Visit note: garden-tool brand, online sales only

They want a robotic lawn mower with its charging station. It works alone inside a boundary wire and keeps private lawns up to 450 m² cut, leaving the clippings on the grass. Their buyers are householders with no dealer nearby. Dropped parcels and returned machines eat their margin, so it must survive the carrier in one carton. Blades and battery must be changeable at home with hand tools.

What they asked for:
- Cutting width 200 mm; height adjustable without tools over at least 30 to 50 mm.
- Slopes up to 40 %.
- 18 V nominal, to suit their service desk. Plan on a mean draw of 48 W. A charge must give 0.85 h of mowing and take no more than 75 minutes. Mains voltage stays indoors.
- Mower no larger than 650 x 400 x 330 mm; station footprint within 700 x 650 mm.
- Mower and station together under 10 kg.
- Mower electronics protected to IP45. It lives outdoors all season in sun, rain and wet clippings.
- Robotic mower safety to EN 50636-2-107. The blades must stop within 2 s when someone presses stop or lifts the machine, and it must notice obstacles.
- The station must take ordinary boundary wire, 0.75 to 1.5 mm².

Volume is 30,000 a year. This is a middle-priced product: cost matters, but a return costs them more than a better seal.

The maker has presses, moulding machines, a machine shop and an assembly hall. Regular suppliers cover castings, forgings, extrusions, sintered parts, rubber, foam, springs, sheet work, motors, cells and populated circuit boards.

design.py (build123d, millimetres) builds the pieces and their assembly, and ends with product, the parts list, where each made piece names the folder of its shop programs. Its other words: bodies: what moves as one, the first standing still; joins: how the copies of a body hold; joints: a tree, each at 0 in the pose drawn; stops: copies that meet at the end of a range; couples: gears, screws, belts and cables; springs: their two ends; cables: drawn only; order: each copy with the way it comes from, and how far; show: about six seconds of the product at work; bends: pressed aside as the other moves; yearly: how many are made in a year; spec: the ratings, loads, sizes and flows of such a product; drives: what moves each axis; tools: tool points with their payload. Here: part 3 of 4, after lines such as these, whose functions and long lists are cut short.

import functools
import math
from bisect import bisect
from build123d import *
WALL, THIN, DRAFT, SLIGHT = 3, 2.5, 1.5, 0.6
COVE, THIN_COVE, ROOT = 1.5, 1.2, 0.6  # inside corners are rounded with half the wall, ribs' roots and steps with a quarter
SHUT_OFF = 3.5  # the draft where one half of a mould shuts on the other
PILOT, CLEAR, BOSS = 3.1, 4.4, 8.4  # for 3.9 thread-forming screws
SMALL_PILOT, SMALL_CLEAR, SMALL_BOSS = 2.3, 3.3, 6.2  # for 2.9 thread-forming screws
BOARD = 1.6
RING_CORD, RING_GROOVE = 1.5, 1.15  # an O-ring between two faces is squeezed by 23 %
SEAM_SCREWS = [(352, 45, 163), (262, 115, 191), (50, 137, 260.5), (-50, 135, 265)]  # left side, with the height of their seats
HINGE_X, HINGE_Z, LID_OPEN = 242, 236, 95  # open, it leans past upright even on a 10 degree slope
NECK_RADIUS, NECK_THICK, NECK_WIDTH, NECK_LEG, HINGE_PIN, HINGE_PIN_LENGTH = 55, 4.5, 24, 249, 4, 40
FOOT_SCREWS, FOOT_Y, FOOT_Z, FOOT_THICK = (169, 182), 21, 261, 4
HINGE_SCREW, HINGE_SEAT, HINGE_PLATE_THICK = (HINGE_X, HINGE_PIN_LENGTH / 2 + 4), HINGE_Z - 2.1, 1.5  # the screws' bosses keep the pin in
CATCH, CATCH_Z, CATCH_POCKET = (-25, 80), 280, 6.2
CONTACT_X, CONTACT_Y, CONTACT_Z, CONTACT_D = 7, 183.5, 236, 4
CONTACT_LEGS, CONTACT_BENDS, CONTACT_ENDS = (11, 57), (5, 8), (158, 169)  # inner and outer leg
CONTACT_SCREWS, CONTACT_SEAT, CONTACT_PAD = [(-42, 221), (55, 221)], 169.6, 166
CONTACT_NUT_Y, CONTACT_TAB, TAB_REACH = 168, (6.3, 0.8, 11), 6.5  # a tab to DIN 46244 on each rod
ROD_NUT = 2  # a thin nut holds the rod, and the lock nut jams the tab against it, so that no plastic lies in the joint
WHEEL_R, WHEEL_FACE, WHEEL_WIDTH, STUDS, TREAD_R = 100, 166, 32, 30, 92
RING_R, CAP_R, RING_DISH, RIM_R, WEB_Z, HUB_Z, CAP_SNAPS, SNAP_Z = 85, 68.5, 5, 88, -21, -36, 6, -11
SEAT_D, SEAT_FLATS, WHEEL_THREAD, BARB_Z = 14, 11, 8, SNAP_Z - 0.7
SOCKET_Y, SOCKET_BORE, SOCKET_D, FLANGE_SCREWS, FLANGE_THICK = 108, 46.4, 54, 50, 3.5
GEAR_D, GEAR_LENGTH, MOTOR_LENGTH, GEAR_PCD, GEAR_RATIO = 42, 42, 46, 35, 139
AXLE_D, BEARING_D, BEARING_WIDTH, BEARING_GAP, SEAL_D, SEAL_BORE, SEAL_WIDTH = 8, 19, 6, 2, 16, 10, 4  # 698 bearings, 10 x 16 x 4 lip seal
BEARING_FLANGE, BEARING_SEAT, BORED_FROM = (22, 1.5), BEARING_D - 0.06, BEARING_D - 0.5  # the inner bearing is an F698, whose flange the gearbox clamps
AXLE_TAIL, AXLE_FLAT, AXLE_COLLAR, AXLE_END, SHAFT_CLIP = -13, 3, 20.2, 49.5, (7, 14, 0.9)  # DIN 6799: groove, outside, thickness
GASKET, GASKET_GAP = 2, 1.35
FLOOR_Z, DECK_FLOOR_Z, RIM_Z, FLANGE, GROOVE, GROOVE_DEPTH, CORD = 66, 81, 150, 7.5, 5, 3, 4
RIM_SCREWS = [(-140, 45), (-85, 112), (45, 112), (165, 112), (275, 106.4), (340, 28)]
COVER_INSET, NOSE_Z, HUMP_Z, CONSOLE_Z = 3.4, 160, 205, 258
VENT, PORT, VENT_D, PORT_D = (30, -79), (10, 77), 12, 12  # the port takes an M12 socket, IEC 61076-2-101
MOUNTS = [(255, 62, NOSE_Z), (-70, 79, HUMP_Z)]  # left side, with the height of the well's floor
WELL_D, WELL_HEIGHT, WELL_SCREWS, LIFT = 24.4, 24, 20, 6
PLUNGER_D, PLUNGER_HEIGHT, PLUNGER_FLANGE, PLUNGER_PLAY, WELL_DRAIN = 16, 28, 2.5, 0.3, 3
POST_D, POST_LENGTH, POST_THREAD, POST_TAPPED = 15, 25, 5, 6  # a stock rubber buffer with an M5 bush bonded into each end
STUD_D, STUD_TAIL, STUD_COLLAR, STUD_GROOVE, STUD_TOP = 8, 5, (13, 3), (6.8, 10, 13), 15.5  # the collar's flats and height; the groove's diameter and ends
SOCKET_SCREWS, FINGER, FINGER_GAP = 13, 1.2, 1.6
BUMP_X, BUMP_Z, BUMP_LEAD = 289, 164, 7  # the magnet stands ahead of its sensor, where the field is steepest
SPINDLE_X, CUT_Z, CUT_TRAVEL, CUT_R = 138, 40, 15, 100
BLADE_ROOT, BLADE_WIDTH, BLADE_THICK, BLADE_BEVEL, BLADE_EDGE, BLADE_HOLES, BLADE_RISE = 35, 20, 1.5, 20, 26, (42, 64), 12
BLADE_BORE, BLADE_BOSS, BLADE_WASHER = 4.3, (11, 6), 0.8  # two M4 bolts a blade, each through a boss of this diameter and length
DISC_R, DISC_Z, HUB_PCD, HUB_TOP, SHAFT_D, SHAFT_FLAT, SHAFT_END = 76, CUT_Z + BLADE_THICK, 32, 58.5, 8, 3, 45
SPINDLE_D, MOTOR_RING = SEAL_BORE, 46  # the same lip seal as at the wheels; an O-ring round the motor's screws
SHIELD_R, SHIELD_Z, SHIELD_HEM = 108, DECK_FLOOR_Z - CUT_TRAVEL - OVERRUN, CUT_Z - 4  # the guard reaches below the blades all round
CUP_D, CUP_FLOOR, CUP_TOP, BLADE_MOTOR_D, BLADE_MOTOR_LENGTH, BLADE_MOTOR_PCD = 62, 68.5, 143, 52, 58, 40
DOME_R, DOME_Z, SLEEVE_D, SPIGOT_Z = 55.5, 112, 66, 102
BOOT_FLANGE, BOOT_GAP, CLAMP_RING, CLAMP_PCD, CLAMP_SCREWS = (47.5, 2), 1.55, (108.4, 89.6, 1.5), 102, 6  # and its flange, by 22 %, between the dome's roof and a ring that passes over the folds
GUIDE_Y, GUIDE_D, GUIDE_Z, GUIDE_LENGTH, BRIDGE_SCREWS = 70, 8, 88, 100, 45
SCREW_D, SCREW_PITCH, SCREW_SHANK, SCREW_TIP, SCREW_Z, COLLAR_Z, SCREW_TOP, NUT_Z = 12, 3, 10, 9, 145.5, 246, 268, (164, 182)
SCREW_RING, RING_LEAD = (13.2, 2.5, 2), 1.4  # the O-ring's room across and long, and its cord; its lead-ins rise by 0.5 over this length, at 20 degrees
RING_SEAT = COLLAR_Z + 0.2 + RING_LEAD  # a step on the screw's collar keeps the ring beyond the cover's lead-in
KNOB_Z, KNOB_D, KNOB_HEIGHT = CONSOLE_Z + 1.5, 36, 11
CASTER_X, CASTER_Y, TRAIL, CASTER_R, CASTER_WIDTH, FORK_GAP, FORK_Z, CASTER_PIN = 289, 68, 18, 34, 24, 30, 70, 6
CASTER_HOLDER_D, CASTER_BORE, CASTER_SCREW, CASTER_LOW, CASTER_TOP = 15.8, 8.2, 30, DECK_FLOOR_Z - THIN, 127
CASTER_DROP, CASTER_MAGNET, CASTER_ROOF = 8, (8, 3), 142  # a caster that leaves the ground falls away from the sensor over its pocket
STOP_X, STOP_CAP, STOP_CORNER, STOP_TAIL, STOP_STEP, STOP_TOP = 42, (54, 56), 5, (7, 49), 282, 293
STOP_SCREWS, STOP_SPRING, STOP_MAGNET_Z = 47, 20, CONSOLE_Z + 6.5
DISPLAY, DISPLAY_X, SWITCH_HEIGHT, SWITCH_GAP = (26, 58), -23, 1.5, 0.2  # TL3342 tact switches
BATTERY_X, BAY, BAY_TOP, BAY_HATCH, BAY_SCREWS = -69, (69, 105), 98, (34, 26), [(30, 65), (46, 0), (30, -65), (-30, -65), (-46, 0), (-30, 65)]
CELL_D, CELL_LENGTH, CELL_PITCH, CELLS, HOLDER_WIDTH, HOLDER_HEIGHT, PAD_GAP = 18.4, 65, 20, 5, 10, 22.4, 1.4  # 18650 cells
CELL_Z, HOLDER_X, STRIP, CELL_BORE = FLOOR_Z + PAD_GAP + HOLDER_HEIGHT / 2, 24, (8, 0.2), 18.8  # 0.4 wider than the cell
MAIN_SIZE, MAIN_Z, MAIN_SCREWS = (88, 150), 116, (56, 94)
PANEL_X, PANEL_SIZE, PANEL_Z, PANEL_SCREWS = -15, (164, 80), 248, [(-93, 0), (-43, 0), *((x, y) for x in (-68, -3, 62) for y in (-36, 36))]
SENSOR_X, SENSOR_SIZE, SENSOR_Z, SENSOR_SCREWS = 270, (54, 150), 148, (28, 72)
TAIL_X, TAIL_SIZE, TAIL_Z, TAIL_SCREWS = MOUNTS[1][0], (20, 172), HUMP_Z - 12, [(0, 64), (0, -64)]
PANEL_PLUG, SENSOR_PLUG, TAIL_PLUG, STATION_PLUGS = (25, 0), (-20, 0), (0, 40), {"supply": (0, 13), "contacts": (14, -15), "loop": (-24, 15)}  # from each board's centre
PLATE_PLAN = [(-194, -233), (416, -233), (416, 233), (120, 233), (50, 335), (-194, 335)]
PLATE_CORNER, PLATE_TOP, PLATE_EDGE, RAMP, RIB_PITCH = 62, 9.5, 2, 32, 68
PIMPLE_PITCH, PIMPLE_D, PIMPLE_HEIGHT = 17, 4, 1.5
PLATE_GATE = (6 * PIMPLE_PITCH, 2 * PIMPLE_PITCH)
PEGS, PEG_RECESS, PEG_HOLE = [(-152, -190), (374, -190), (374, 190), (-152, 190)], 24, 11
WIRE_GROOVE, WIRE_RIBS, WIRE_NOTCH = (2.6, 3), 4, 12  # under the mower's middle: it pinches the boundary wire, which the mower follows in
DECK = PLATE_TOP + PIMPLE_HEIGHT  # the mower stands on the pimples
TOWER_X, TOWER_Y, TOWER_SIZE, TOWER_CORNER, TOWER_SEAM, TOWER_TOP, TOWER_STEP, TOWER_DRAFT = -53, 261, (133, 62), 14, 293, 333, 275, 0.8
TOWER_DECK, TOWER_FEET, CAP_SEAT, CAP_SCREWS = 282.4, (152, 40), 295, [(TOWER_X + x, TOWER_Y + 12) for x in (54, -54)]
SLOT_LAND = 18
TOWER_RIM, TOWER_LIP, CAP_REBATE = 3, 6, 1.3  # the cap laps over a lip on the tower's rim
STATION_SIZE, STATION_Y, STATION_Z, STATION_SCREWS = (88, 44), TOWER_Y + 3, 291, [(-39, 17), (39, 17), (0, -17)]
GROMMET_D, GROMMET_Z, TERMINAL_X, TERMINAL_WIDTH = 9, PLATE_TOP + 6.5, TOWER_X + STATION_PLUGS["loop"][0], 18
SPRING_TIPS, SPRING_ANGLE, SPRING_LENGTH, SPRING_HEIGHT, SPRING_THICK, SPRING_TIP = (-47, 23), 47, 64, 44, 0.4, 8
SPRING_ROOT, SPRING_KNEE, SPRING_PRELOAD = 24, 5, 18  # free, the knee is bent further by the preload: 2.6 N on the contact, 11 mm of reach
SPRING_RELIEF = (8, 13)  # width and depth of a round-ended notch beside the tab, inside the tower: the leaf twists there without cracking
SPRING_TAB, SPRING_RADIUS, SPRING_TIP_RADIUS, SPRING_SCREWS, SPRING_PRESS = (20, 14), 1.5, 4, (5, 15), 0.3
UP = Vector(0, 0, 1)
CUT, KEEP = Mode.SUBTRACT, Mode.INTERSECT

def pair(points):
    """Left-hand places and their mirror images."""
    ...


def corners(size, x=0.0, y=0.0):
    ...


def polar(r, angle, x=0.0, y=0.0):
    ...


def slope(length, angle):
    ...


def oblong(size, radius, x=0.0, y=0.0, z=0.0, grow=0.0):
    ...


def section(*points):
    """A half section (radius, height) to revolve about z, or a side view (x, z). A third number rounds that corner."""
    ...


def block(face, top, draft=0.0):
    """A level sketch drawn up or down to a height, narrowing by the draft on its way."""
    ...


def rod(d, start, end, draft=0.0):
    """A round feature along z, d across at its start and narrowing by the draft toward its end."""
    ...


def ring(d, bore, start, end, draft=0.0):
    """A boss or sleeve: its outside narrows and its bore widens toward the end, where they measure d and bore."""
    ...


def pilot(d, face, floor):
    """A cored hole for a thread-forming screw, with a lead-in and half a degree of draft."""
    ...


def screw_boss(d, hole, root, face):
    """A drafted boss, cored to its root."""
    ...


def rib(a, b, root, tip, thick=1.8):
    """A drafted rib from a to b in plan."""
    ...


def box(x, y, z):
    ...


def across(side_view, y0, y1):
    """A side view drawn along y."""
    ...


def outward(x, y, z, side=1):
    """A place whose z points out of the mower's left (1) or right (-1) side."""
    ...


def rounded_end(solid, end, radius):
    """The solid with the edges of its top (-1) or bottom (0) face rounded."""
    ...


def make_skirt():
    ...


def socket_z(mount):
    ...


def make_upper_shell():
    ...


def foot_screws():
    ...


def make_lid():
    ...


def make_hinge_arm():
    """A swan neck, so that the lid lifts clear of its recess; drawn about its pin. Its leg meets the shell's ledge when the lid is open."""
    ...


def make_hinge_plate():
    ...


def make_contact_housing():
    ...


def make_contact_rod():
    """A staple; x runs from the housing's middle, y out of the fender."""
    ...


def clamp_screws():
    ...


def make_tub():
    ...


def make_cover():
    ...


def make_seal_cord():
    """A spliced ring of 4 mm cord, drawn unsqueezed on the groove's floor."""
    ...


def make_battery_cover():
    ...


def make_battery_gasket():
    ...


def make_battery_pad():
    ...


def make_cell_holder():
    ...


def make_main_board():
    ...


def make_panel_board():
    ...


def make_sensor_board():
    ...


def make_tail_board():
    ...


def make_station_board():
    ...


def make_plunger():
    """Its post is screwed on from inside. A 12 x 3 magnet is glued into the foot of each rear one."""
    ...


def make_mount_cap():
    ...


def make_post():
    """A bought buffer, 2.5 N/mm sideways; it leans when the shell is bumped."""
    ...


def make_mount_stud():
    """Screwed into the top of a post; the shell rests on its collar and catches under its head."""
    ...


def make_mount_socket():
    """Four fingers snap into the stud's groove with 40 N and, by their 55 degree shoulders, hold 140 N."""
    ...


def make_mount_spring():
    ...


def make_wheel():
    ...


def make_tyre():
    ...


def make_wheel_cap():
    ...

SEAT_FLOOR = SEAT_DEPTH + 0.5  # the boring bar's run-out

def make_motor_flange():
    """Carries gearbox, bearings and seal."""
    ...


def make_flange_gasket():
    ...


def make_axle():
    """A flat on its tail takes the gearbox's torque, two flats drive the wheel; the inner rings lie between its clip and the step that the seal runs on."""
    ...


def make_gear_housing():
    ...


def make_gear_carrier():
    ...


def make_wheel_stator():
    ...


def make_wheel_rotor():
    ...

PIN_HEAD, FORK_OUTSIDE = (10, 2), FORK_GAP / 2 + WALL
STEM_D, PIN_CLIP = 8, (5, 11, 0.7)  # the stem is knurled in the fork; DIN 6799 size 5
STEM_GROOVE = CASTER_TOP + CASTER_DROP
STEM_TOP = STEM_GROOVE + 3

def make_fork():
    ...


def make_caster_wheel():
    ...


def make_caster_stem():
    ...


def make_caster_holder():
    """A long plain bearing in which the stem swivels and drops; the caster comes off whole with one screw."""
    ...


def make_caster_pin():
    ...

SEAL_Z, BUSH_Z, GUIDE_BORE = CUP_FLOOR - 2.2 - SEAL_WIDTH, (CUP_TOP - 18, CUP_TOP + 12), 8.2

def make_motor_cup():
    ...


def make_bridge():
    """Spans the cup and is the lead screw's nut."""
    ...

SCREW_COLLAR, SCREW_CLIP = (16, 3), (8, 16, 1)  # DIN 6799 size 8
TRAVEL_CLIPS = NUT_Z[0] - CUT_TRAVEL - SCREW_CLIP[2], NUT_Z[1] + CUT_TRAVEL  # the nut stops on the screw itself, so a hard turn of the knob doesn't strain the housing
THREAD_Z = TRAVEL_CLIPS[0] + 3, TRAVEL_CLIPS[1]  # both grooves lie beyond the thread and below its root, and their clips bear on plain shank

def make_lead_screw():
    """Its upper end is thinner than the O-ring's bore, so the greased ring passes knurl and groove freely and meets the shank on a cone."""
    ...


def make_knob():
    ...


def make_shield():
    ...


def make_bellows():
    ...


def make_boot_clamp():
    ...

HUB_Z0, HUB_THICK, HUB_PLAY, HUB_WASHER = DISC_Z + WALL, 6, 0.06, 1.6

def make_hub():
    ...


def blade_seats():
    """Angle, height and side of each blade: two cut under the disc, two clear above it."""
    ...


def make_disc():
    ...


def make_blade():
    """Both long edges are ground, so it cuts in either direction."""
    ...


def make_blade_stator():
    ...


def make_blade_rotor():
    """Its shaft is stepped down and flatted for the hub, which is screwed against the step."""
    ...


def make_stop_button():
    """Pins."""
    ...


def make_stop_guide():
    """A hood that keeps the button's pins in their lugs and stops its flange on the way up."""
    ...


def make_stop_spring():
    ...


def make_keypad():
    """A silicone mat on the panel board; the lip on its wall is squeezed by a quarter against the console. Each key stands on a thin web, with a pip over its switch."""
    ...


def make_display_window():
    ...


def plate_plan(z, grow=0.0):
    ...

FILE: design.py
def pimples():
    """A square grid on the flat top, which runs on down the entry ramp."""
    edge = PLATE_PLAN[0][0]
    for x, y in ((i * PIMPLE_PITCH, j * PIMPLE_PITCH) for i in range(-11, 22) for j in range(-10, 11)):
        if all(math.dist((x, y), peg) > PEG_RECESS / 2 + 10 for peg in PEGS) and (x > edge + RAMP or abs(y) < 160) and (y or x > edge + WIRE_NOTCH + PIMPLE_D):
            yield x, y, min(PLATE_TOP, PLATE_EDGE + (PLATE_TOP - PLATE_EDGE) * (x - edge) / RAMP)


def plate_body(inset):
    return Solid.make_loft([plate_plan(z - inset, grow).outer_wire() for z, grow in ((0, 0), (PLATE_EDGE, -0.2), (PLATE_TOP, -RAMP))], ruled=True)


def plate_pockets():
    """The rooms between the ribs underneath, the wire's groove, the recesses of the tower's screws, and two drains through which a driver reaches the cap's screws."""
    rows = [*(y for y in range(-2 * RIB_PITCH, 300, RIB_PITCH) if y), WIRE_RIBS, -WIRE_RIBS]
    grid = [rib((x, -300), (x, 400), PLATE_TOP, 0) for x in range(-2 * RIB_PITCH, 400, RIB_PITCH)] + [rib((-250, y), (450, y), PLATE_TOP, 0) for y in rows]
    groove = rib((PLATE_PLAN[0][0] + WIRE_NOTCH, 0), (PLATE_PLAN[1][0] - WIRE_NOTCH, 0), 0, WIRE_GROOVE[1], WIRE_GROOVE[0])
    feet = corners(TOWER_FEET, TOWER_X, TOWER_Y)
    rooms = plate_body(WALL).cut(*grid, *(rod(PEG_RECESS + 5, PLATE_TOP, 0, 3).translate(at) for at in PEGS), *(rod(14, PLATE_TOP, 0, 3).translate(at) for at in feet),
                                 *(rod(15, PLATE_TOP, 0, 3).translate(at) for at in CAP_SCREWS))
    recess = Solid.revolve(section((0, 0), (4.5, 0), (4.3, PLATE_TOP - WALL), (CLEAR / 2, PLATE_TOP - WALL), (CLEAR / 2, PLATE_TOP), (0, PLATE_TOP)), 360, Axis.Z)
    return [*rooms.solids(), groove, *(recess.translate(at) for at in feet), *(rod(10, 0, PLATE_TOP, 1).translate(at) for at in CAP_SCREWS)]


def plate_top():
    """The plate as its upper side shapes it. The pimple in its middle is the stub of the sprue."""
    with BuildPart() as part:
        add(plate_body(0))
        with Locations(*PEGS):
            add(Solid.revolve(section((0, 0), (PEG_HOLE / 2, 0), (PEG_HOLE / 2, THIN), (PEG_RECESS / 2 - 0.4, THIN), (PEG_RECESS / 2, PLATE_TOP), (0, PLATE_TOP)), 360, Axis.Z), mode=CUT)
        add([block(oblong((2 * WIRE_NOTCH + 1, 2 * WIRE_RIBS - 3), 1, x, 0, PLATE_TOP), 0, 1) for x, _ in PLATE_PLAN[:2]], mode=CUT)  # where the wire passes the rim
        add([rod(PIMPLE_D + 0.5, -0.8, PIMPLE_HEIGHT, 30).translate(at) for at in pimples() if at[:2] != PLATE_GATE])
        add(rod(8, PLATE_TOP - 1, DECK + 1, 20).translate(PLATE_GATE))
    return part.part


def make_station_plate():
    with BuildPart() as part:
        add(plate_top())
        add(plate_pockets(), mode=CUT)
    return part.part


def tower_plan(z, grow=0.0):
    return oblong(TOWER_SIZE, TOWER_CORNER, TOWER_X, TOWER_Y, z, grow + slope(TOWER_SEAM - z, TOWER_DRAFT) * (1 if z < TOWER_SEAM else -1))


def leaf_place(tip):
    """At a contact spring's knee; x runs along the leaf to its tip, which presses on the mower's contact, and z = 0 is the underside of its tab."""
    x, y = polar(SPRING_LENGTH, 180 - SPRING_ANGLE, tip, CONTACT_Y + CONTACT_D / 2 + SPRING_THICK / 2 - SPRING_PRESS)
    return Location((x, y, TOWER_DECK), (0, 0, -SPRING_ANGLE))


def spring_place(tip):
    return leaf_place(tip) * Rot(0, 0, SPRING_KNEE) * Pos(-SPRING_ROOT, 0)


def spring_screws(tip):
    return [(spring_place(tip) * Pos(x, SPRING_TAB[1] - 5)).position for x in SPRING_SCREWS]


def spring_slots():
    """Open from above, through the tower's deck and front wall."""
    return [leaf_place(tip) * block(oblong((SPRING_ROOT + SPRING_LENGTH, 8), 1, (SPRING_LENGTH - SPRING_ROOT) / 2 - 2, -1.2, TOWER_SEAM + TOWER_LIP - TOWER_DECK + 1, 0.5), -SPRING_HEIGHT - 1.5, TOWER_DRAFT) for tip in SPRING_TIPS]


def cable_notches():
    """At the foot of the back wall, for the supply lead's cord grip and the boundary wire's terminal."""
    return [block(oblong((width, 14), 0.5, x, TOWER_Y + TOWER_SIZE[1] / 2 + 3, GROMMET_Z + GROMMET_D / 2), PLATE_TOP, -SHUT_OFF) for x, width in ((TOWER_X, GROMMET_D - 0.4), (TERMINAL_X, TERMINAL_WIDTH + 0.1))]


def tower_step(inset):
    return block(oblong((TOWER_SIZE[0] - 10, 30), 8 if inset else 6, TOWER_X, TOWER_Y - TOWER_SIZE[1] / 2 + 4.5, PLATE_TOP - bool(inset), -inset), TOWER_STEP - inset, TOWER_DRAFT)


def behind_lands(room, foot):
    """One of the tower's rooms, less a leaning land behind each slot, on which the halves of the mould shut."""
    front = room.split(Plane.XY.offset(foot), Keep.TOP).bounding_box().min.Y + 0.2
    lean, middles = Plane((0, front, foot), z_dir=(0, 1, -slope(1, SHUT_OFF))), [(leaf_place(tip) * Pos(0, -1.2)).position for tip in SPRING_TIPS]
    lands = [block(oblong((SLOT_LAND, 10), 1, p.X + (p.Y - front - 1) / slope(1, SPRING_ANGLE), front, TOWER_DECK), foot - 1, TOWER_DRAFT) for p in middles]
    return rounded_end(room, -1, THIN_COVE).cut(*(land.split(lean, Keep.BOTTOM) for land in lands))


def tower_room():
    """All that is hollow under the deck and in the step."""
    main = block(tower_plan(PLATE_TOP - 1, -THIN), TOWER_DECK - WALL, TOWER_DRAFT)
    return behind_lands(main, TOWER_STEP - THIN).fuse(behind_lands(tower_step(THIN), TOWER_DECK - SPRING_HEIGHT - 1.5))


def make_tower():
    with BuildPart() as part:
        add([block(tower_plan(PLATE_TOP), TOWER_SEAM, TOWER_DRAFT), block(tower_plan(TOWER_SEAM, -CAP_REBATE - 0.15), TOWER_SEAM + TOWER_LIP, TOWER_DRAFT), tower_step(0)])
        fillet([e for e in part.edges() if e.is_interior and e.center().Z < TOWER_STEP + 1], THIN_COVE)
        add([tower_room(), rounded_end(block(tower_plan(TOWER_SEAM + TOWER_LIP, -TOWER_RIM), TOWER_DECK, TOWER_DRAFT), 0, THIN_COVE)], mode=CUT)
        for x, y in corners(TOWER_FEET, TOWER_X, TOWER_Y):
            add([rod(BOSS, PLATE_TOP, PLATE_TOP + 16, SLIGHT).translate((x, y)), rib((x, y), (x - math.copysign(7.5, x - TOWER_X), y), PLATE_TOP, PLATE_TOP + 14, 2.2)])
            add(pilot(PILOT, PLATE_TOP, PLATE_TOP + 14).translate((x, y)), mode=CUT)
        with Locations(*((TOWER_X + x, STATION_Y + y) for x, y in STATION_SCREWS)):  # under the cap
            add(screw_boss(SMALL_BOSS, SMALL_PILOT, TOWER_DECK - 1, STATION_Z))
        with Locations(*CAP_SCREWS):
            add(rod(14.4, TOWER_DECK - 1, CAP_SEAT, 1))
            add([rod(9.8, TOWER_DECK - WALL, CAP_SEAT - WALL, 1), rod(CLEAR, CAP_SEAT - WALL, CAP_SEAT)], mode=CUT)
        with Locations(*((p.X, p.Y) for tip in SPRING_TIPS for p in spring_screws(tip))):
            add(rod(SMALL_BOSS, TOWER_DECK - 1, TOWER_DECK - 10, SLIGHT))
            add(pilot(SMALL_PILOT, TOWER_DECK, TOWER_DECK - 10), mode=CUT)
        add(spring_slots() + cable_notches(), mode=CUT)
        for d, (x, y) in ((16, STATION_PLUGS["supply"]), (12, STATION_PLUGS["loop"])):
            add(rod(d, TOWER_DECK, TOWER_DECK - WALL).translate((TOWER_X + x, STATION_Y + y)), mode=CUT)
    return part.part


def make_tower_cap():
    """Its top falls away to the back."""
    top = lambda depth: Plane((TOWER_X, TOWER_Y - TOWER_SIZE[1] / 2, TOWER_TOP + 1 - depth), z_dir=(0, slope(1, 13), 1))
    body = lambda inset: block(tower_plan(TOWER_SEAM, -inset), TOWER_TOP + 5, TOWER_DRAFT).split(top(inset), Keep.BOTTOM)
    with BuildPart() as part:
        add(rounded_end(body(0), -1, 4))
        add([rounded_end(body(THIN), -1, 1.5), block(tower_plan(TOWER_SEAM, -CAP_REBATE), TOWER_SEAM + TOWER_LIP + 0.3, TOWER_DRAFT)], mode=CUT)
        add([screw_boss(BOSS, PILOT, TOWER_TOP, CAP_SEAT).translate(at).split(top(1.2), Keep.BOTTOM) for at in CAP_SCREWS])
        root = TOWER_SEAM + TOWER_LIP + 1
        tongue = block(tower_plan(root, -0.1), TOWER_SEAM - 6, 1).cut(block(tower_plan(TOWER_SEAM - 6, -2.1), root, 1))  # closes the springs' slots above the leaves
        add([Compound(tongue.intersect(leaf_place(tip) * block(oblong((SPRING_ROOT + SPRING_LENGTH, 7.8), 1, (SPRING_LENGTH - SPRING_ROOT) / 2, -1.2, 20), 0, 1)).solids()) for tip in SPRING_TIPS])
    return part.part


def make_contact_spring():
    """An upright leaf with a tab and a relief at its root, a knee that preloads it, and a tip that lies along the mower's contact."""
    t, r, (tab, reach), (relief, depth) = SPRING_THICK, SPRING_RADIUS, SPRING_TAB, SPRING_RELIEF
    top, bend, toe = -r, SPRING_TIP_RADIUS, polar(SPRING_LENGTH, -SPRING_KNEE, SPRING_ROOT)
    with BuildPart() as part:
        with BuildSketch(Plane.XY.offset(t - SPRING_HEIGHT)) as leaf:
            with BuildLine():
                FilletPolyline((0, 0), (SPRING_ROOT, 0), toe, polar(SPRING_TIP, SPRING_ANGLE - SPRING_KNEE, *toe), radius=bend + t / 2)
            trace(line_width=t)
        extrude(leaf.sketch, SPRING_HEIGHT - t + top - 1)
        with BuildSketch(Plane.XZ) as notch:
            with Locations((tab + relief / 2, top - 1)):
                SlotOverall(2 * depth, relief, rotation=90)
        extrude(notch.sketch, relief, both=True, mode=CUT)
        with BuildSketch(Plane.YZ) as root:
            with BuildLine():
                FilletPolyline((0, top - 2), (0, t / 2), (reach, t / 2), radius=r + t / 2)
            trace(line_width=t)
        extrude(root.sketch, tab)
        with Locations(*((x, reach - 5, 0) for x in SPRING_SCREWS)):
            Cylinder(SMALL_CLEAR / 2, 3, mode=CUT)
    return part.part


# ======================================================================== Standard and bought parts
def make_tapping_screw(d, length):
    head, high, crown = {3.9: (3.7, 3.24, 2.45), 2.9: (2.75, 2.41, 1.8)}[d]
    with BuildPart() as part:
        revolve(section((0, -length), (0.1 * d, -length), (d / 2, 0.8 * d - length), (d / 2, 0), (head, 0), (head, 0.58 * high), (crown, high), (0, high)), Axis.Z)
    return part.part


def make_machine_screw(d, length, head, high, crown):
    with BuildPart() as part:
        revolve(section((0, -length), (0.38 * d, -length), (d / 2, 0.12 * d - length), (d / 2, 0), (head / 2, 0), (head / 2, 0.4 * high), (crown / 2, high), (0, high)), Axis.Z)
    return part.part


def hexagon(flats):
    return Face(Wire.make_polygon([polar(flats / math.sqrt(3), 60 * k) for k in range(6)]))


def make_nut(d, flats, high, collar=0):
    with BuildPart() as part:
        extrude(hexagon(flats), high)
        if collar:
            add(rod(flats - 0.4, high, high + collar, 15))
        Hole(d / 2)
    return part.part


def make_ring(d, bore, high):
    """A washer, a shim, a seal or the ring of a bearing."""
    with BuildPart() as part:
        add(ring(d, bore, 0, high))
    return part.part


def make_outer_ring(flange=None):
    """A bearing's outer ring with its two seals, which lie a little below its faces."""
    with BuildPart() as part:
        add([ring(BEARING_D, 16.6, 0, BEARING_WIDTH), ring(16.6, 11.6, 0.3, BEARING_WIDTH - 0.3)])
        if flange:
            add(ring(flange[0], BEARING_D, 0, flange[1]))
    return part.part


def make_e_clip(groove, d, thick):
    """Open toward +x."""
    with BuildPart() as part:
        add(ring(d, groove, 0, thick))
        extrude(Face(Wire.make_polygon([(0, -0.42 * groove), (0.3 * groove, -0.42 * groove), (d, -0.3 * d), (d, 0.3 * d), (0.3 * groove, 0.42 * groove), (0, 0.42 * groove)])), thick, mode=CUT)
    return part.part


def make_pin(d, length, lead):
    """A dowel pin or a disc magnet."""
    with BuildPart() as part:
        revolve(section((0, 0), (d / 2 - lead, 0), (d / 2, lead), (d / 2, length - lead), (d / 2 - lead, length), (0, length)), Axis.Z)
    return part.part


def make_o_ring(bore, cord):
    with BuildPart() as part:
        Torus((bore + cord) / 2, cord / 2)
    return part.part


def make_cell():
    with BuildPart() as part:
        r = CELL_D / 2
        revolve(section((0, 0), (r - 0.4, 0), (r, 0.5), (r, CELL_LENGTH - 1.7), (r - 0.4, CELL_LENGTH - 1.2), (3.3, CELL_LENGTH - 1.2), (3.3, CELL_LENGTH), (0, CELL_LENGTH)), Axis.Z)
    return part.part


def make_cell_link():
    with BuildPart() as part:
        add(box((0, STRIP[1]), (-(CELL_PITCH + STRIP[0]) / 2, (CELL_PITCH + STRIP[0]) / 2), (-STRIP[0] / 2, STRIP[0] / 2)))
    return part.part


def make_cell_tab():
    """Runs from an end cell's pole over the holder onto the protection board."""
    (width, t), top = STRIP, HOLDER_HEIGHT / 2
    with BuildPart() as part:
        add(across(section((0, -4), (t, -4), (t, top + t), (-24, top + t), (-24, top), (0, top)), -width / 2, width / 2))
    return part.part


def make_protection_board():
    with BuildPart() as part:
        extrude(oblong((30, 94), 2), (HOLDER_HEIGHT - CELL_D) / 2)
        extrude(oblong((22, 56), 1), 5)
    return part.part


def make_display():
    with BuildPart() as part:
        extrude(oblong(DISPLAY, 1), CONSOLE_Z - PANEL_Z - 2)
    return part.part


def make_vent():
    with BuildPart() as part:
        revolve(section((3, -WALL - 3), (VENT_D / 2 - 0.5, -WALL - 3), (VENT_D / 2 - 0.05, -WALL), (VENT_D / 2 - 0.05, 0), (8.5, 0), (8.5, 3), (7, 4.5), (0, 4.5), (0, 2), (3, 2)), Axis.Z)
    return part.part


def make_contact_tab():
    """An eye for M4 with a tab that is bent up along z."""
    (width, t, length), reach = CONTACT_TAB, TAB_REACH
    with BuildPart() as part:
        add([rod(8, 0, t), box((0, reach + t), (-width / 2, width / 2), (0, t)), box((reach, reach + t), (-width / 2, width / 2), (0, length))])
        Hole(2.15)
    return part.part


def make_cord_grip():
    r, half, bore = GROMMET_D / 2, THIN / 2 + 0.05, LEAD_D
    with BuildPart() as part:
        revolve(section((bore / 2, -half - 2), (r - 0.5, -half - 2), (r + 0.7, -half - 0.6), (r + 0.7, -half), (r, -half), (r, half), (r + 2, half), (r + 2, half + 0.8), (r, half + 2), (bore / 2, half + 2)), Axis.Z)
    return part.part


PORT_RING, PORT_TAIL, PORT_FLANGE, PORT_NOSE, PORT_GRIP, PORT_OUTLET = 14, -11, 4, 15, 9, (32, 20)  # the angled plug's outlet: ahead of its axis, above its ring


def make_charge_socket():
    with BuildPart() as part:
        add(rod(PORT_D, PORT_TAIL, PORT_NOSE))
        extrude(hexagon(19), PORT_FLANGE)
        add(ring(PORT_RING + 3.8, PORT_RING - 0.2, 0, RING_GROOVE), mode=CUT)
    return part.part


def make_charge_plug():
    reach, high = PORT_OUTLET
    with BuildPart() as part:
        revolve(section((PORT_D / 2, 0), (7.5, 0), (7.5, 11), (6.5, 11), (6.5, high + 4), (4.5, high + 6), (0, high + 6), (0, PORT_GRIP), (PORT_D / 2, PORT_GRIP)), Axis.Z)
        with Locations(Location((0, 0, high), (0, 90, 0))):
            add(rod(11, 0, reach, 3))
    return part.part


def make_loop_terminal():
    """Its two flanges straddle the tower's wall; a button over each wire hole opens its spring."""
    half, height = TERMINAL_WIDTH / 2, GROMMET_Z + GROMMET_D / 2 - PLATE_TOP - 0.05
    with BuildPart() as part:
        add(box((-half, half), (-6, 11), (0, height)))
        add([box((-half - 2, half + 2), span, (0, height + 2)) for span in ((-3, -1.5), (1.5, 3))])
        with GridLocations(half, 0, 2, 1):
            add(block(oblong((6, 5), 1, 0, 7.5, height), height + 3))
            add(outward(0, 11, height / 2) * rod(3, 0, -6), mode=CUT)
    return part.part


PLUG = (18, 55)


def make_plug():
    d, length = PLUG
    with BuildPart() as part:
        revolve(section((0, 0), (4.5, 0), (6, 16), (d / 2, 20), (d / 2, length - 10), (6, length - 10), (6, length), (0, length)), Axis.Z)
    return part.part


# ======================================================================== Where the pieces sit
MOWER, OVER = Pos(0, 0, DECK), Rot(180, 0, 0)
SPINDLE, STOP, BATTERY, HINGE = MOWER * Pos(SPINDLE_X, 0), MOWER * Pos(STOP_X, 0), MOWER * Pos(BATTERY_X, 0, CELL_Z), MOWER * Pos(HINGE_X, 0, HINGE_Z)
DRIVES = [MOWER * outward(0, SOCKET_Y, WHEEL_R, side) for side in (1, -1)]
WHEELS = [MOWER * outward(0, WHEEL_FACE, WHEEL_R, side) for side in (1, -1)]
CASTERS = [MOWER * Pos(x, y) for x, y in pair([(CASTER_X, CASTER_Y)])]
CASTER_AXLES = [caster * outward(-TRAIL, 0, CASTER_R) for caster in CASTERS]
WELLS = [MOWER * Pos(at) for at in pair(MOUNTS)]
SOCKETS = [MOWER * Pos(x, y, socket_z((x, y, z))) for x, y, z in pair(MOUNTS)]
BLADES = [SPINDLE * Rot(0, 0, angle) * Pos(0, 0, z) for angle, z, _ in blade_seats()]
BLADE_GRIP = BLADE_THICK + BLADE_BOSS[1] + BLADE_WASHER  # the washer lies on the disc's side: under a lower blade's nut, under an upper blade's screw head
BLADE_BOLTS = [(SPINDLE * Pos(*polar(r, angle), z - (BLADE_GRIP - BLADE_THICK) * (side > 0)), side) for angle, z, side in blade_seats() for r in BLADE_HOLES]
POLES = [BATTERY * Pos(0, (k - CELLS // 2) * CELL_PITCH) * Rot(0, 0, 180 * k) for k in range(CELLS)]  # each cell's plus points along its own x

PLAIN_SEATS = [drive * Pos(0, 0, BEARING_WIDTH + BEARING_GAP) for drive in DRIVES]
CASTER_HOLDERS = [caster * Rot(0, 0, turn) for caster, turn in zip(CASTERS, (-90, 90))]
GEARBOX_SEATS, SEAL_WASHER = [drive * Pos(*polar(GEAR_PCD / 2, 90 * k), FLANGE_THICK) for drive in DRIVES for k in range(4)], 1
CLAMP = SPINDLE * Pos(0, 0, DOME_Z - BOOT_GAP - CLAMP_RING[2])
CONTACT_TAILS = [MOWER * outward(CONTACT_X + side * CONTACT_LEGS[0], CONTACT_NUT_Y, CONTACT_Z) * OVER * Rot(0, 0, turn) for side, turn in ((-1, 0), (1, 180))]
NOTCH_Y = TOWER_Y + TOWER_SIZE[1] / 2 + slope(TOWER_SEAM - GROMMET_Z, TOWER_DRAFT) - THIN / 2
COIL, COIL_R, COIL_TURNS, LEAD_D = (-385, 385), 105, 11, 6  # the supply lead lies coiled beside the station
PLUG_AT = (-200, 400, PLUG[0] / 2)

if __name__ == "__main__":
    screw = {length: make_tapping_screw(3.9, length) for length in (13, 16)}
    small_screw, lock_nut, button_screw = make_tapping_screw(2.9, 9.5), make_nut(4, 7, 3.2, 1.8), {length: make_machine_screw(4, length, 7.6, 2.2, 3.1) for length in (10, 14)}
    pan_screw, gearbox_screw, clip, seal = make_machine_screw(4, 12, 8, 3.1, 4.9), make_machine_screw(3, 10, 5.6, 2.4, 3.2), make_e_clip(*SHAFT_CLIP), make_ring(SEAL_D, SEAL_BORE, SEAL_WIDTH)
    outer_ring, flanged_ring, inner_ring, caster_holder = make_outer_ring(), make_outer_ring(BEARING_FLANGE), make_ring(11.5, AXLE_D, BEARING_WIDTH), make_caster_holder()
    wheel, tyre, wheel_cap, axle, flange, flange_gasket = make_wheel(), make_tyre(), make_wheel_cap(), make_axle(), make_motor_flange(), make_flange_gasket()
    fork, stem, caster_wheel, caster_pin, blade, contact_rod = make_fork(), make_caster_stem(), make_caster_wheel(), make_caster_pin(), make_blade(), make_contact_rod()
    plunger, mount_cap, post, mount_stud, socket, mount_spring = make_plunger(), make_mount_cap(), make_post(), make_mount_stud(), make_mount_socket(), make_mount_spring()
    contact_spring, holder, cell, link, tab = make_contact_spring(), make_cell_holder(), make_cell(), make_cell_link(), make_cell_tab()
    magnet, catch_magnet, screw_clip = make_pin(10, 3, 0.15), make_pin(6, 2, 0.15), make_e_clip(*SCREW_CLIP)

    assembly = Compound(children=[
        Pos() * make_station_plate(),  # Station plate-1
        Pos() * make_tower(),  # Tower-1
        Pos() * make_tower_cap(),  # Tower cap-1
        *[spring_place(tip) * contact_spring for tip in SPRING_TIPS],  # Contact spring
        *[Pos(at + UP * SPRING_THICK) * small_screw for tip in SPRING_TIPS for at in spring_screws(tip)],  # Spring screw
        Pos(TOWER_X, STATION_Y, STATION_Z) * make_station_board(),  # Station board-1
        *[Pos(TOWER_X + x, STATION_Y + y, STATION_Z + BOARD) * small_screw for x, y in STATION_SCREWS],  # Station board screw
        *[Pos(x, y, CAP_SEAT - WALL) * OVER * screw[13] for x, y in CAP_SCREWS],  # Tower cap screw
        *[Pos(x, y, PLATE_TOP - WALL) * OVER * screw[13] for x, y in corners(TOWER_FEET, TOWER_X, TOWER_Y)],  # Tower screw
        outward(TOWER_X, NOTCH_Y, GROMMET_Z) * make_cord_grip(),  # Cord grip-1
        Pos(TERMINAL_X, NOTCH_Y, PLATE_TOP) * make_loop_terminal(),  # Loop terminal-1
        Pos(PLUG_AT) * Rot(0, 90, 0) * make_plug(),  # Supply plug-1

        MOWER * make_tub(),  # Tub-1
        MOWER * make_seal_cord(),  # Seal cord-1
        MOWER * make_cover(),  # Cover-1
        *[MOWER * Pos(x, y, RIM_Z + WALL) * screw[16] for x, y in pair(RIM_SCREWS)],  # Rim screw
        MOWER * Pos(*VENT, HUMP_Z) * make_vent(),  # Vent-1
        MOWER * Pos(*PORT, HUMP_Z + RING_GROOVE - RING_CORD / 2) * make_o_ring(PORT_RING, RING_CORD),  # Socket O-ring-1
        MOWER * Pos(*PORT, HUMP_Z) * make_charge_socket(),  # Charge socket-1
        MOWER * Pos(*PORT, HUMP_Z - WALL) * OVER * make_nut(PORT_D, 18, 6),  # Charge nut-1
        MOWER * Pos(*PORT, HUMP_Z + PORT_NOSE - PORT_GRIP) * make_charge_plug(),  # Charge plug-1
        MOWER * Pos(BATTERY_X, 0, MAIN_Z) * make_main_board(),  # Main board-1
        *[MOWER * Pos(x, y, MAIN_Z + BOARD) * small_screw for x, y in corners(MAIN_SCREWS, BATTERY_X)],  # Main board screw
        MOWER * Pos(SENSOR_X, 0, SENSOR_Z - BOARD) * make_sensor_board(),  # Sensor board-1
        *[MOWER * Pos(x, y, SENSOR_Z - BOARD) * OVER * small_screw for x, y in corners(SENSOR_SCREWS, SENSOR_X)],  # Sensor board screw
        MOWER * Pos(TAIL_X, 0, TAIL_Z - BOARD) * make_tail_board(),  # Tail board-1
        *[MOWER * Pos(TAIL_X + x, y, TAIL_Z - BOARD) * OVER * small_screw for x, y in TAIL_SCREWS],  # Tail board screw
        MOWER * Pos(PANEL_X, 0, PANEL_Z - BOARD) * make_panel_board(),  # Panel board-1
        *[MOWER * Pos(x, y, PANEL_Z - BOARD) * OVER * small_screw for x, y in PANEL_SCREWS],  # Panel screw
        MOWER * Pos(0, 0, PANEL_Z) * make_keypad(),  # Keypad-1
        MOWER * Pos(DISPLAY_X, 0, PANEL_Z) * make_display(),  # Display-1
        MOWER * Pos(DISPLAY_X, 0, CONSOLE_Z - 1) * make_display_window(),  # Display window-1

        *[pole * Pos(-CELL_LENGTH / 2, 0) * Rot(0, 90, 0) * cell for pole in POLES],  # Cell
        *[BATTERY * Pos(x, 0) * Rot(0, 90, 0) * holder for x in (HOLDER_X, -HOLDER_X)],  # Cell holder
        *[Pos(0, CELL_PITCH / 2) * pole * Pos(CELL_LENGTH / 2, 0) * link for pole in POLES[:-1]],  # Cell link
        *[pole * Pos(CELL_LENGTH / 2, 0) * tab for pole in (POLES[0] * Rot(0, 0, 180), POLES[-1])],  # Cell tab
        BATTERY * Pos(0, 0, CELL_D / 2) * make_protection_board(),  # Protection board-1
        MOWER * Pos(BATTERY_X, 0, FLOOR_Z) * make_battery_pad(),  # Battery pad-1
        MOWER * Pos(BATTERY_X, 0, FLOOR_Z - GASKET_GAP) * make_battery_gasket(),  # Battery gasket-1
        MOWER * Pos(BATTERY_X, 0, FLOOR_Z) * make_battery_cover(),  # Battery cover-1
        *[MOWER * Pos(BATTERY_X + x, y, FLOOR_Z - 3.6) * OVER * screw[13] for x, y in BAY_SCREWS],  # Battery screw

        *[drive * flange for drive in DRIVES],  # Motor flange
        *[drive * Pos(0, 0, -GASKET) * flange_gasket for drive in DRIVES],  # Flange gasket
        *[drive * Pos(x, y, FLANGE_THICK) * screw[13] for drive in DRIVES for x, y in corners((FLANGE_SCREWS, FLANGE_SCREWS))],  # Flange screw
        *[drive * make_gear_housing() for drive in DRIVES],  # Gear housing
        *[drive * make_gear_carrier() for drive in DRIVES],  # Planet carrier
        *[drive * make_wheel_stator() for drive in DRIVES],  # Wheel stator
        *[drive * make_wheel_rotor() for drive in DRIVES],  # Wheel rotor
        *[seat * make_ring(7.5, 3, SEAL_WASHER) for seat in GEARBOX_SEATS],  # Seal washer
        *[seat * Pos(0, 0, SEAL_WASHER - 0.15) * gearbox_screw for seat in GEARBOX_SEATS],  # Gearbox screw
        *[seat * outer_ring for seat in PLAIN_SEATS],  # Outer ring
        *[seat * inner_ring for seat in PLAIN_SEATS],  # Inner ring
        *[seat * flanged_ring for seat in DRIVES],  # Flanged outer ring
        *[seat * inner_ring for seat in DRIVES],  # Flanged inner ring
        *[drive * Pos(0, 0, BEARING_WIDTH) * make_ring(14, AXLE_D + 0.1, BEARING_GAP) for drive in DRIVES],  # Bearing shim
        *[drive * Pos(0, 0, SEAT_FLOOR + 1) * seal for drive in DRIVES],  # Axle seal
        *[drive * axle for drive in DRIVES],  # Axle
        *[drive * Pos(0, 0, -SHAFT_CLIP[2]) * clip for drive in DRIVES],  # Axle clip
        *[place * wheel for place in WHEELS],  # Wheel
        *[place * tyre for place in WHEELS],  # Tyre
        *[place * Pos(0, 0, WEB_Z) * make_ring(24, 8.4, 2) for place in WHEELS],  # Wheel washer
        *[place * Pos(0, 0, WEB_Z + 2) * make_nut(WHEEL_THREAD, 13, 6.8, 2.4) for place in WHEELS],  # Wheel nut
        *[place * wheel_cap for place in WHEELS],  # Wheel cap

        *[place * caster_holder for place in CASTER_HOLDERS],  # Caster holder
        *[place * Pos(CASTER_SCREW, 0, DECK_FLOOR_Z - THIN) * OVER * screw[13] for place in CASTER_HOLDERS],  # Caster screw
        *[caster * fork for caster in CASTERS],  # Fork
        *[caster * stem for caster in CASTERS],  # Caster stem
        *[caster * Pos(0, 0, STEM_GROOVE) * clip for caster in CASTERS],  # Stem clip
        *[caster * Pos(0, 0, STEM_TOP) * make_pin(*CASTER_MAGNET, 0.15) for caster in CASTERS],  # Caster magnet
        *[place * caster_wheel for place in CASTER_AXLES],  # Caster wheel
        *[place * caster_pin for place in CASTER_AXLES],  # Caster pin
        *[place * Pos(0, 0, FORK_OUTSIDE + 0.1) * make_e_clip(*PIN_CLIP) for place in CASTER_AXLES],  # Pin clip

        *[SPINDLE * Pos(0, side * GUIDE_Y, GUIDE_Z) * make_pin(GUIDE_D, GUIDE_LENGTH, 0.8) for side in (1, -1)],  # Guide rod
        SPINDLE * make_motor_cup(),  # Motor cup-1
        SPINDLE * Pos(0, 0, SEAL_Z) * seal,  # Spindle seal-1
        SPINDLE * Pos(0, 0, CUP_FLOOR - RING_GROOVE + RING_CORD / 2) * make_o_ring(MOTOR_RING, RING_CORD),  # Motor O-ring-1
        SPINDLE * make_blade_stator(),  # Blade stator-1
        SPINDLE * make_blade_rotor(),  # Blade rotor-1
        SPINDLE * make_bridge(),  # Bridge-1
        *[SPINDLE * Pos(0, side * BRIDGE_SCREWS, CUP_TOP + WALL) * screw[13] for side in (1, -1)],  # Bridge screw
        SPINDLE * make_bellows(),  # Bellows-1
        CLAMP * make_boot_clamp(),  # Boot clamp-1
        *[CLAMP * Pos(at) * OVER * small_screw for at in clamp_screws()],  # Boot screw
        SPINDLE * make_shield(),  # Shield-1
        *[SPINDLE * Pos(*polar(BLADE_MOTOR_PCD / 2, 45 + 90 * k), SHIELD_Z - THIN) * OVER * pan_screw for k in range(4)],  # Motor screw
        SPINDLE * make_hub(),  # Hub-1
        SPINDLE * Pos(0, 0, HUB_Z0 - 1.5 - HUB_WASHER) * make_ring(12, 4.3, HUB_WASHER),  # Hub washer-1
        SPINDLE * Pos(0, 0, HUB_Z0 - 1.5 - HUB_WASHER) * OVER * pan_screw,  # Hub screw-1
        SPINDLE * make_disc(),  # Disc-1
        *[SPINDLE * Pos(*polar(HUB_PCD / 2, 120 * k), DISC_Z) * OVER * button_screw[10] for k in range(3)],  # Disc screw
        *[place * blade for place in BLADES],  # Blade
        *[place * OVER * button_screw[14] for place, _ in BLADE_BOLTS],  # Blade screw
        *[place * Pos(0, 0, (BLADE_GRIP - BLADE_WASHER) * (side < 0)) * make_ring(9, 4.3, BLADE_WASHER) for place, side in BLADE_BOLTS],  # Blade washer
        *[place * Pos(0, 0, BLADE_GRIP) * lock_nut for place, _ in BLADE_BOLTS],  # Blade nut
        SPINDLE * make_lead_screw(),  # Lead screw-1
        SPINDLE * Pos(0, 0, RING_SEAT + SCREW_RING[2] / 2) * make_o_ring(SCREW_SHANK, SCREW_RING[2]),  # Screw O-ring-1
        SPINDLE * Pos(0, 0, CONSOLE_Z) * screw_clip,  # Screw clip-1
        *[SPINDLE * Pos(0, 0, z) * screw_clip for z in TRAVEL_CLIPS],  # Travel clip
        SPINDLE * Pos(0, 0, KNOB_Z) * make_knob(),  # Knob-1

        STOP * Pos(0, 0, CONSOLE_Z) * make_stop_spring(),  # Stop spring-1
        STOP * make_stop_button(),  # Stop button-1
        STOP * Pos(0, 0, STOP_MAGNET_Z) * magnet,  # Stop magnet-1
        STOP * make_stop_guide(),  # Stop guide-1
        *[STOP * Pos(0, side * STOP_SCREWS, CONSOLE_Z + THIN) * small_screw for side in (1, -1)],  # Stop screw

        *[well * plunger for well in WELLS],  # Plunger
        *[well * make_pin(12, 3, 0.15) for well in WELLS[2:]],  # Lift magnet
        *[well * Pos(0, 0, PLUNGER_FLANGE) * mount_spring for well in WELLS],  # Mount spring
        *[well * Pos(0, 0, WELL_HEIGHT) * mount_cap for well in WELLS],  # Mount cap
        *[well * Pos(side * WELL_SCREWS, 0, WELL_HEIGHT + WALL) * small_screw for well in WELLS for side in (1, -1)],  # Mount screw
        *[well * Pos(0, 0, PLUNGER_HEIGHT) * post for well in WELLS],  # Post
        *[well * Pos(0, 0, PLUNGER_HEIGHT - WALL) * OVER * make_machine_screw(POST_THREAD, 8, 9.5, 3.7, 6) for well in WELLS],  # Post screw
        *[well * Pos(0, 0, PLUNGER_HEIGHT + POST_LENGTH) * mount_stud for well in WELLS],  # Mount stud
        *[place * socket for place in SOCKETS],  # Socket
        *[place * Pos(side * SOCKET_SCREWS, 0) * OVER * small_screw for place in SOCKETS for side in (1, -1)],  # Socket screw

        MOWER * make_upper_shell(),  # Upper shell-1
        MOWER * make_skirt(),  # Skirt-1
        *[MOWER * Pos(x, y, z - 6.6) * OVER * screw[16] for x, y, z in pair(SEAM_SCREWS)],  # Seam screw
        MOWER * Pos(BUMP_X, 0, BUMP_Z) * magnet,  # Bump magnet-1
        MOWER * make_contact_housing(),  # Contact housing-1
        *[MOWER * Pos(CONTACT_X, 0, CONTACT_Z) * Rot(0, turn, 0) * contact_rod for turn in (180, 0)],  # Contact rod
        *[place * make_nut(CONTACT_D, 7, ROD_NUT) for place in CONTACT_TAILS],  # Rod nut
        *[place * Pos(0, 0, ROD_NUT) * make_contact_tab() for place in CONTACT_TAILS],  # Contact tab
        *[place * Pos(0, 0, ROD_NUT + CONTACT_TAB[1]) * lock_nut for place in CONTACT_TAILS],  # Contact nut
        *[MOWER * outward(x, CONTACT_SEAT + 2.2, z) * pan_screw for x, z in CONTACT_SCREWS],  # Housing screw
        *[MOWER * outward(x, CONTACT_PAD, z) * OVER * lock_nut for x, z in CONTACT_SCREWS],  # Housing nut
        MOWER * make_lid(),  # Lid-1
        HINGE * Rot(90, 0, 0) * make_hinge_arm(),  # Hinge arm-1
        HINGE * Rot(90, 0, 0) * Pos(0, 0, -HINGE_PIN_LENGTH / 2) * make_pin(HINGE_PIN, HINGE_PIN_LENGTH, 0.4),  # Hinge pin-1
        MOWER * Pos(HINGE_X, 0, HINGE_SEAT - HINGE_PLATE_THICK) * make_hinge_plate(),  # Hinge plate-1
        *[MOWER * Pos(x, y, HINGE_SEAT - HINGE_PLATE_THICK) * OVER * small_screw for x, y in pair([HINGE_SCREW])],  # Hinge screw
        *[MOWER * Pos(x, y, FOOT_Z - FOOT_THICK) * OVER * small_screw for x, y in foot_screws()],  # Lid screw
        *[MOWER * Pos(x, y, z) * catch_magnet for z in (CATCH_Z - 2, CATCH_Z) for x, y in pair([CATCH])],  # Catch magnet
    ])


# ======================================================================== The product
def copies(name, *numbers):
    """copies("Cell", 5) gives Cell-1 to Cell-5; copies("Cell", 2, 4) gives Cell-2 to Cell-4."""
    first, last = numbers if len(numbers) == 2 else (1, numbers[0])
    return [f"{name}-{k}" for k in range(first, last + 1)]


def each(k, *names):
    return [f"{name}-{k}" for name in names]


def at(x, y, z):
    """A point of the mower as it stands on the station."""
    return [x, y, z + DECK]


def made(name, material, finish, **more):
    return {name: {"folder": name.lower().replace(" ", "_"), "material": material, "finish": finish, **more}}


def bought(what, *names, **more):
    return {name: {"bought": what, **more} for name in names}


def thread(male, d, pitch, start, end):
    return {"male": male, "d": d, "pitch": pitch, "from": list(start), "to": list(end)}


def put(names, way=None, travel=40, **more):
    return {"put": [names] if isinstance(names, str) else names, **({"from": way, "travel": travel} if way else {}), **more}


def group(name, *steps):
    return {"group": name, "steps": list(steps)}


def hinge(name, on, moves, point, axis, **more):
    return {"name": name, "type": "hinge", "on": on, "moves": moves, "at": point, "axis": axis, **more}


def slide(name, on, moves, point, span, **more):
    return {"name": name, "type": "slide", "on": on, "moves": moves, "at": point, "axis": ABOVE, "range": span, **more}


def swivel(name, on, moves, point, drop, **more):
    return {"name": name, "type": "turn-slide", "on": on, "moves": moves, "at": point, "axis": ABOVE, "range": {"slide": [-drop, 0]}, **more}


def cable(d, colour, *stations):
    return {"d": d, "finish": f"{colour} rubber", "through": [list(s) for s in stations]}


ABOVE, BELOW, LEFT, RIGHT, AHEAD, BEHIND = [0, 0, 1], [0, 0, -1], [0, 1, 0], [0, -1, 0], [1, 0, 0], [-1, 0, 0]
SIDES = [(1, "left", 1), (2, "right", -1)]
LIGHT, DARK, BLACK, RED, SLATE = "#d3d6d8 plastic", "#4b565e plastic", "black plastic", "#e01820 plastic", "#39464f plastic"
GEAR_MOTOR = "DC gear motor 18 V 12 W with planetary gearbox 139:1 and Hall encoder"
BLADE_MOTOR = "brushless DC motor 18 V 65 W 4000 rpm with Hall sensors and sealed ball bearings"
BEARING, FLANGED_BEARING = "sealed ball bearing 698-2RS, 8 x 19 x 6", "sealed flanged ball bearing F698-2RS, 8 x 19 x 6"
STAINLESS = {"material": "stainless steel 304", "finish": "stainless steel"}
DEGREES_A_MM, TRACK = 360 / (2 * math.pi * WHEEL_R), 2 * WHEEL_FACE - WHEEL_WIDTH

PIECES = {
    **made("Upper shell", "ASA", LIGHT), **made("Skirt", "PP", DARK), **made("Lid", "PC", "#101418 glossy plastic"), **made("Hinge arm", "zinc", "black paint"),
    **made("Hinge plate", "stainless steel 304", "stainless steel"), **made("Contact housing", "ASA", SLATE),
    **made("Contact rod", "stainless steel 304", "stainless steel", threads=[thread(True, CONTACT_D, 0.7, (CONTACT_LEGS[0], CONTACT_ENDS[0], 0), (CONTACT_LEGS[0], CONTACT_NUT_Y + 2, 0))]),
    **made("Tub", "PP-GF30", BLACK), **made("Cover", "ABS", BLACK), **made("Battery cover", "ABS V0", BLACK), **made("Cell holder", "ABS", BLACK),
    **made("Battery gasket", "foam", "black foam"), **made("Battery pad", "foam", "black foam"), **made("Flange gasket", "foam", "black foam"),  # closed-cell EPDM sponge
    **made("Main board", "FR4", "green"), **made("Panel board", "FR4", "green"), **made("Sensor board", "FR4", "green"), **made("Tail board", "FR4", "green"), **made("Station board", "FR4", "green"),
    **made("Keypad", "silicone", "grey rubber"), **made("Display window", "PC", "clear"),
    **made("Plunger", "PBT-GF30", BLACK), **made("Mount cap", "PP-GF30", BLACK), **made("Socket", "acetal (POM)", "white plastic"),
    **made("Mount stud", "stainless steel 304", "stainless steel", threads=[thread(True, POST_THREAD, 0.8, (0, 0, -STUD_TAIL), (0, 0, -0.8))]),
    **made("Mount spring", "stainless steel 304", "stainless steel"), **made("Stop spring", "stainless steel 304", "stainless steel"),
    **made("Wheel", "PP-GF30", RED), **made("Tyre", "TPE", "black rubber"), **made("Wheel cap", "PP", DARK), **made("Motor flange", "PBT-GF30", BLACK),
    **made("Axle", "stainless steel 303", "stainless steel"), **made("Caster holder", "acetal (POM)", BLACK),
    **made("Fork", "PA6-GF30", BLACK), **made("Caster wheel", "PA6", BLACK), **made("Caster stem", "stainless steel 304", "stainless steel"), **made("Caster pin", "stainless steel 304", "stainless steel"),
    **made("Motor cup", "PA6-GF30", BLACK), **made("Shield", "PP-GF30", BLACK), **made("Bellows", "rubber EPDM", "black rubber"), **made("Boot clamp", "stainless steel 304", "stainless steel"), **made("Knob", "ASA", RED),
    **made("Bridge", "acetal (POM)", "white plastic", threads=[thread(False, SCREW_D, SCREW_PITCH, (0, 0, NUT_Z[0]), (0, 0, NUT_Z[1]))]),
    **made("Lead screw", "stainless steel 304", "stainless steel", threads=[thread(True, SCREW_D, SCREW_PITCH, (0, 0, THREAD_Z[0]), (0, 0, THREAD_Z[1]))]),
    **made("Hub", "aluminium A380", "aluminium"), **made("Disc", "PA6-GF30", BLACK), **made("Blade", "stainless steel 420", "stainless steel"),
    **made("Stop button", "ASA", RED), **made("Stop guide", "ASA", BLACK),
    **made("Station plate", "PP", SLATE), **made("Tower", "ASA", SLATE), **made("Tower cap", "ASA", SLATE), **made("Contact spring", "phosphor bronze", "bronze", flexible=True),

    **bought("TAPPING 3.9x16", "Rim screw", "Seam screw", **STAINLESS),
    **bought("TAPPING 3.9x13", "Tower screw", "Tower cap screw", "Battery screw", "Flange screw", "Bridge screw", "Caster screw", **STAINLESS),
    **bought("TAPPING 2.9x9.5", "Spring screw", "Station board screw", "Main board screw", "Sensor board screw", "Tail board screw", "Panel screw", "Stop screw", "Mount screw", "Socket screw",
             "Hinge screw", "Lid screw", "Boot screw", **STAINLESS),
    # The screws that go into gearbox, motor, shaft, hub and posts come with a thread-locking patch, which their sizes don't name
    **bought("ISO7045 M3x10", "Gearbox screw", **STAINLESS), **bought("ISO7045 M4x12", "Motor screw", "Hub screw", "Housing screw", **STAINLESS),
    **bought("ISO7380 M4x10", "Disc screw", **STAINLESS), **bought("ISO7380 M4x14", "Blade screw", **STAINLESS), **bought("ISO7089 M4", "Blade washer", **STAINLESS), **bought("ISO7045 M5x8", "Post screw", **STAINLESS),
    **bought("ISO10511 M4", "Blade nut", "Contact nut", "Housing nut", **STAINLESS), **bought("ISO7040 M8", "Wheel nut", **STAINLESS), **bought("ISO4035 M12x1", "Charge nut"),
    **bought("ISO4035 M4", "Rod nut", **STAINLESS),
    **bought("DIN6799 7", "Axle clip", "Stem clip"), **bought("DIN6799 5", "Pin clip"), **bought("DIN6799 8", "Screw clip", "Travel clip"),
    **bought("ORING 10x2", "Screw O-ring"), **bought("ORING 46x1.5", "Motor O-ring"), **bought("ORING 14x1.5", "Socket O-ring"),
    **bought("lithium-ion cell 18650 in a nickel-plated steel can, 3.6 V 2.5 Ah, for 20 A out and 4 A in", "Cell", material="steel DC01", finish="nickel steel", grams=45),
    **bought("ISO2338 8x100", "Guide rod"), **bought("ISO2338 4x40", "Hinge pin", **STAINLESS),
    **bought("MAGNET 12x3", "Lift magnet"), **bought("MAGNET 10x3", "Bump magnet", "Stop magnet"), **bought("MAGNET 8x3", "Caster magnet"), **bought("MAGNET 6x2", "Catch magnet"),
    **bought(BEARING, "Outer ring", material="bearing steel 100Cr6", finish="steel", grams=4.8), **bought(BEARING, "Inner ring", material="bearing steel 100Cr6", finish="steel", grams=2.4),
    **bought(FLANGED_BEARING, "Flanged outer ring", material="bearing steel 100Cr6", finish="steel", grams=5.9),
    **bought(FLANGED_BEARING, "Flanged inner ring", material="bearing steel 100Cr6", finish="steel", grams=2.4),
    **bought("large washer ISO 7093 for M8", "Wheel washer", **STAINLESS, grams=6.2),
    **bought("M12 panel socket, two poles 4 A, IP67, with leads", "Charge socket", material="brass C360", finish="nickel steel", grams=16,
             threads=[thread(True, PORT_D, 1, (0, 0, 0), (0, 0, PORT_TAIL)), thread(True, PORT_D, 1, (0, 0, PORT_FLANGE), (0, 0, PORT_NOSE))]),
    **bought("angled M12 plug, two poles 4 A, IP67, moulded onto its leads", "Charge plug", material="PVC", finish=BLACK, grams=14, threads=[thread(False, PORT_D, 1, (0, 0, 0), (0, 0, PORT_GRIP))]),
    **bought("bonded seal washer for M3", "Seal washer", material="rubber NBR", finish="black rubber", grams=0.2),
    **bought("two-pole spring terminal for the boundary wire", "Loop terminal", material="PA6", finish=BLACK, grams=6),
    **bought("heavy washer DIN 7349 for M4", "Hub washer", **STAINLESS, grams=1.2),
    **bought("shim ring DIN 988 8 x 14 x 2", "Bearing shim", material="steel", finish="steel", grams=1.6),
    **bought("radial shaft seal 10 x 16 x 4", "Axle seal", "Spindle seal", material="rubber NBR", finish="black rubber", grams=0.9),
    **bought("rubber-metal buffer 15 x 25, 45 Shore A, with two stainless M5 bushes", "Post", material="rubber NR", finish="black rubber", grams=9,
             threads=[thread(False, POST_THREAD, 0.8, (0, 0, z), (0, 0, z + way * POST_TAPPED)) for z, way in ((0, 1), (POST_LENGTH, -1))]),
    **bought("angled tab terminal 6.3 x 0.8 with an M4 eye, tinned", "Contact tab", material="brass C260", finish="nickel steel", grams=0.9),
    **bought("sponge rubber seal cord 4 mm, spliced to a ring", "Seal cord", material="rubber EPDM", finish="black rubber", grams=12),
    **bought("cord grip grommet for a 6 mm lead and a 9 mm notch", "Cord grip", material="rubber EPDM", finish="black rubber", grams=0.7),
    **bought("membrane vent for a 12 mm hole", "Vent", material="PA6", finish=BLACK, grams=1.4),
    **bought("nickel-plated steel strip 8 x 0.2", "Cell link", "Cell tab", material="steel DC01", finish="nickel steel", grams=0.4),
    **bought("5S lithium-ion protection board 20 A with thermistor", "Protection board", material="FR4", finish="green", grams=14),
    **bought("LCD module 2 x 16 characters 3.3 V", "Display", material="glass", finish="dark grey plastic", grams=16),
    **bought("sealed two-pole plug for the 21 V 3 A mains unit", "Supply plug", material="PVC", finish=BLACK, grams=15),
    **bought(GEAR_MOTOR, "Gear housing", material="steel", finish="steel", grams=170, threads=[thread(False, 3, 0.5, (*polar(GEAR_PCD / 2, 90 * k), 0), (*polar(GEAR_PCD / 2, 90 * k), -7)) for k in range(4)]),
    **bought(GEAR_MOTOR, "Planet carrier", material="steel", finish="steel", grams=100),
    **bought(GEAR_MOTOR, "Wheel stator", material="steel", finish="zinc steel", grams=140),
    **bought(GEAR_MOTOR, "Wheel rotor", material="steel", finish="copper", grams=80),
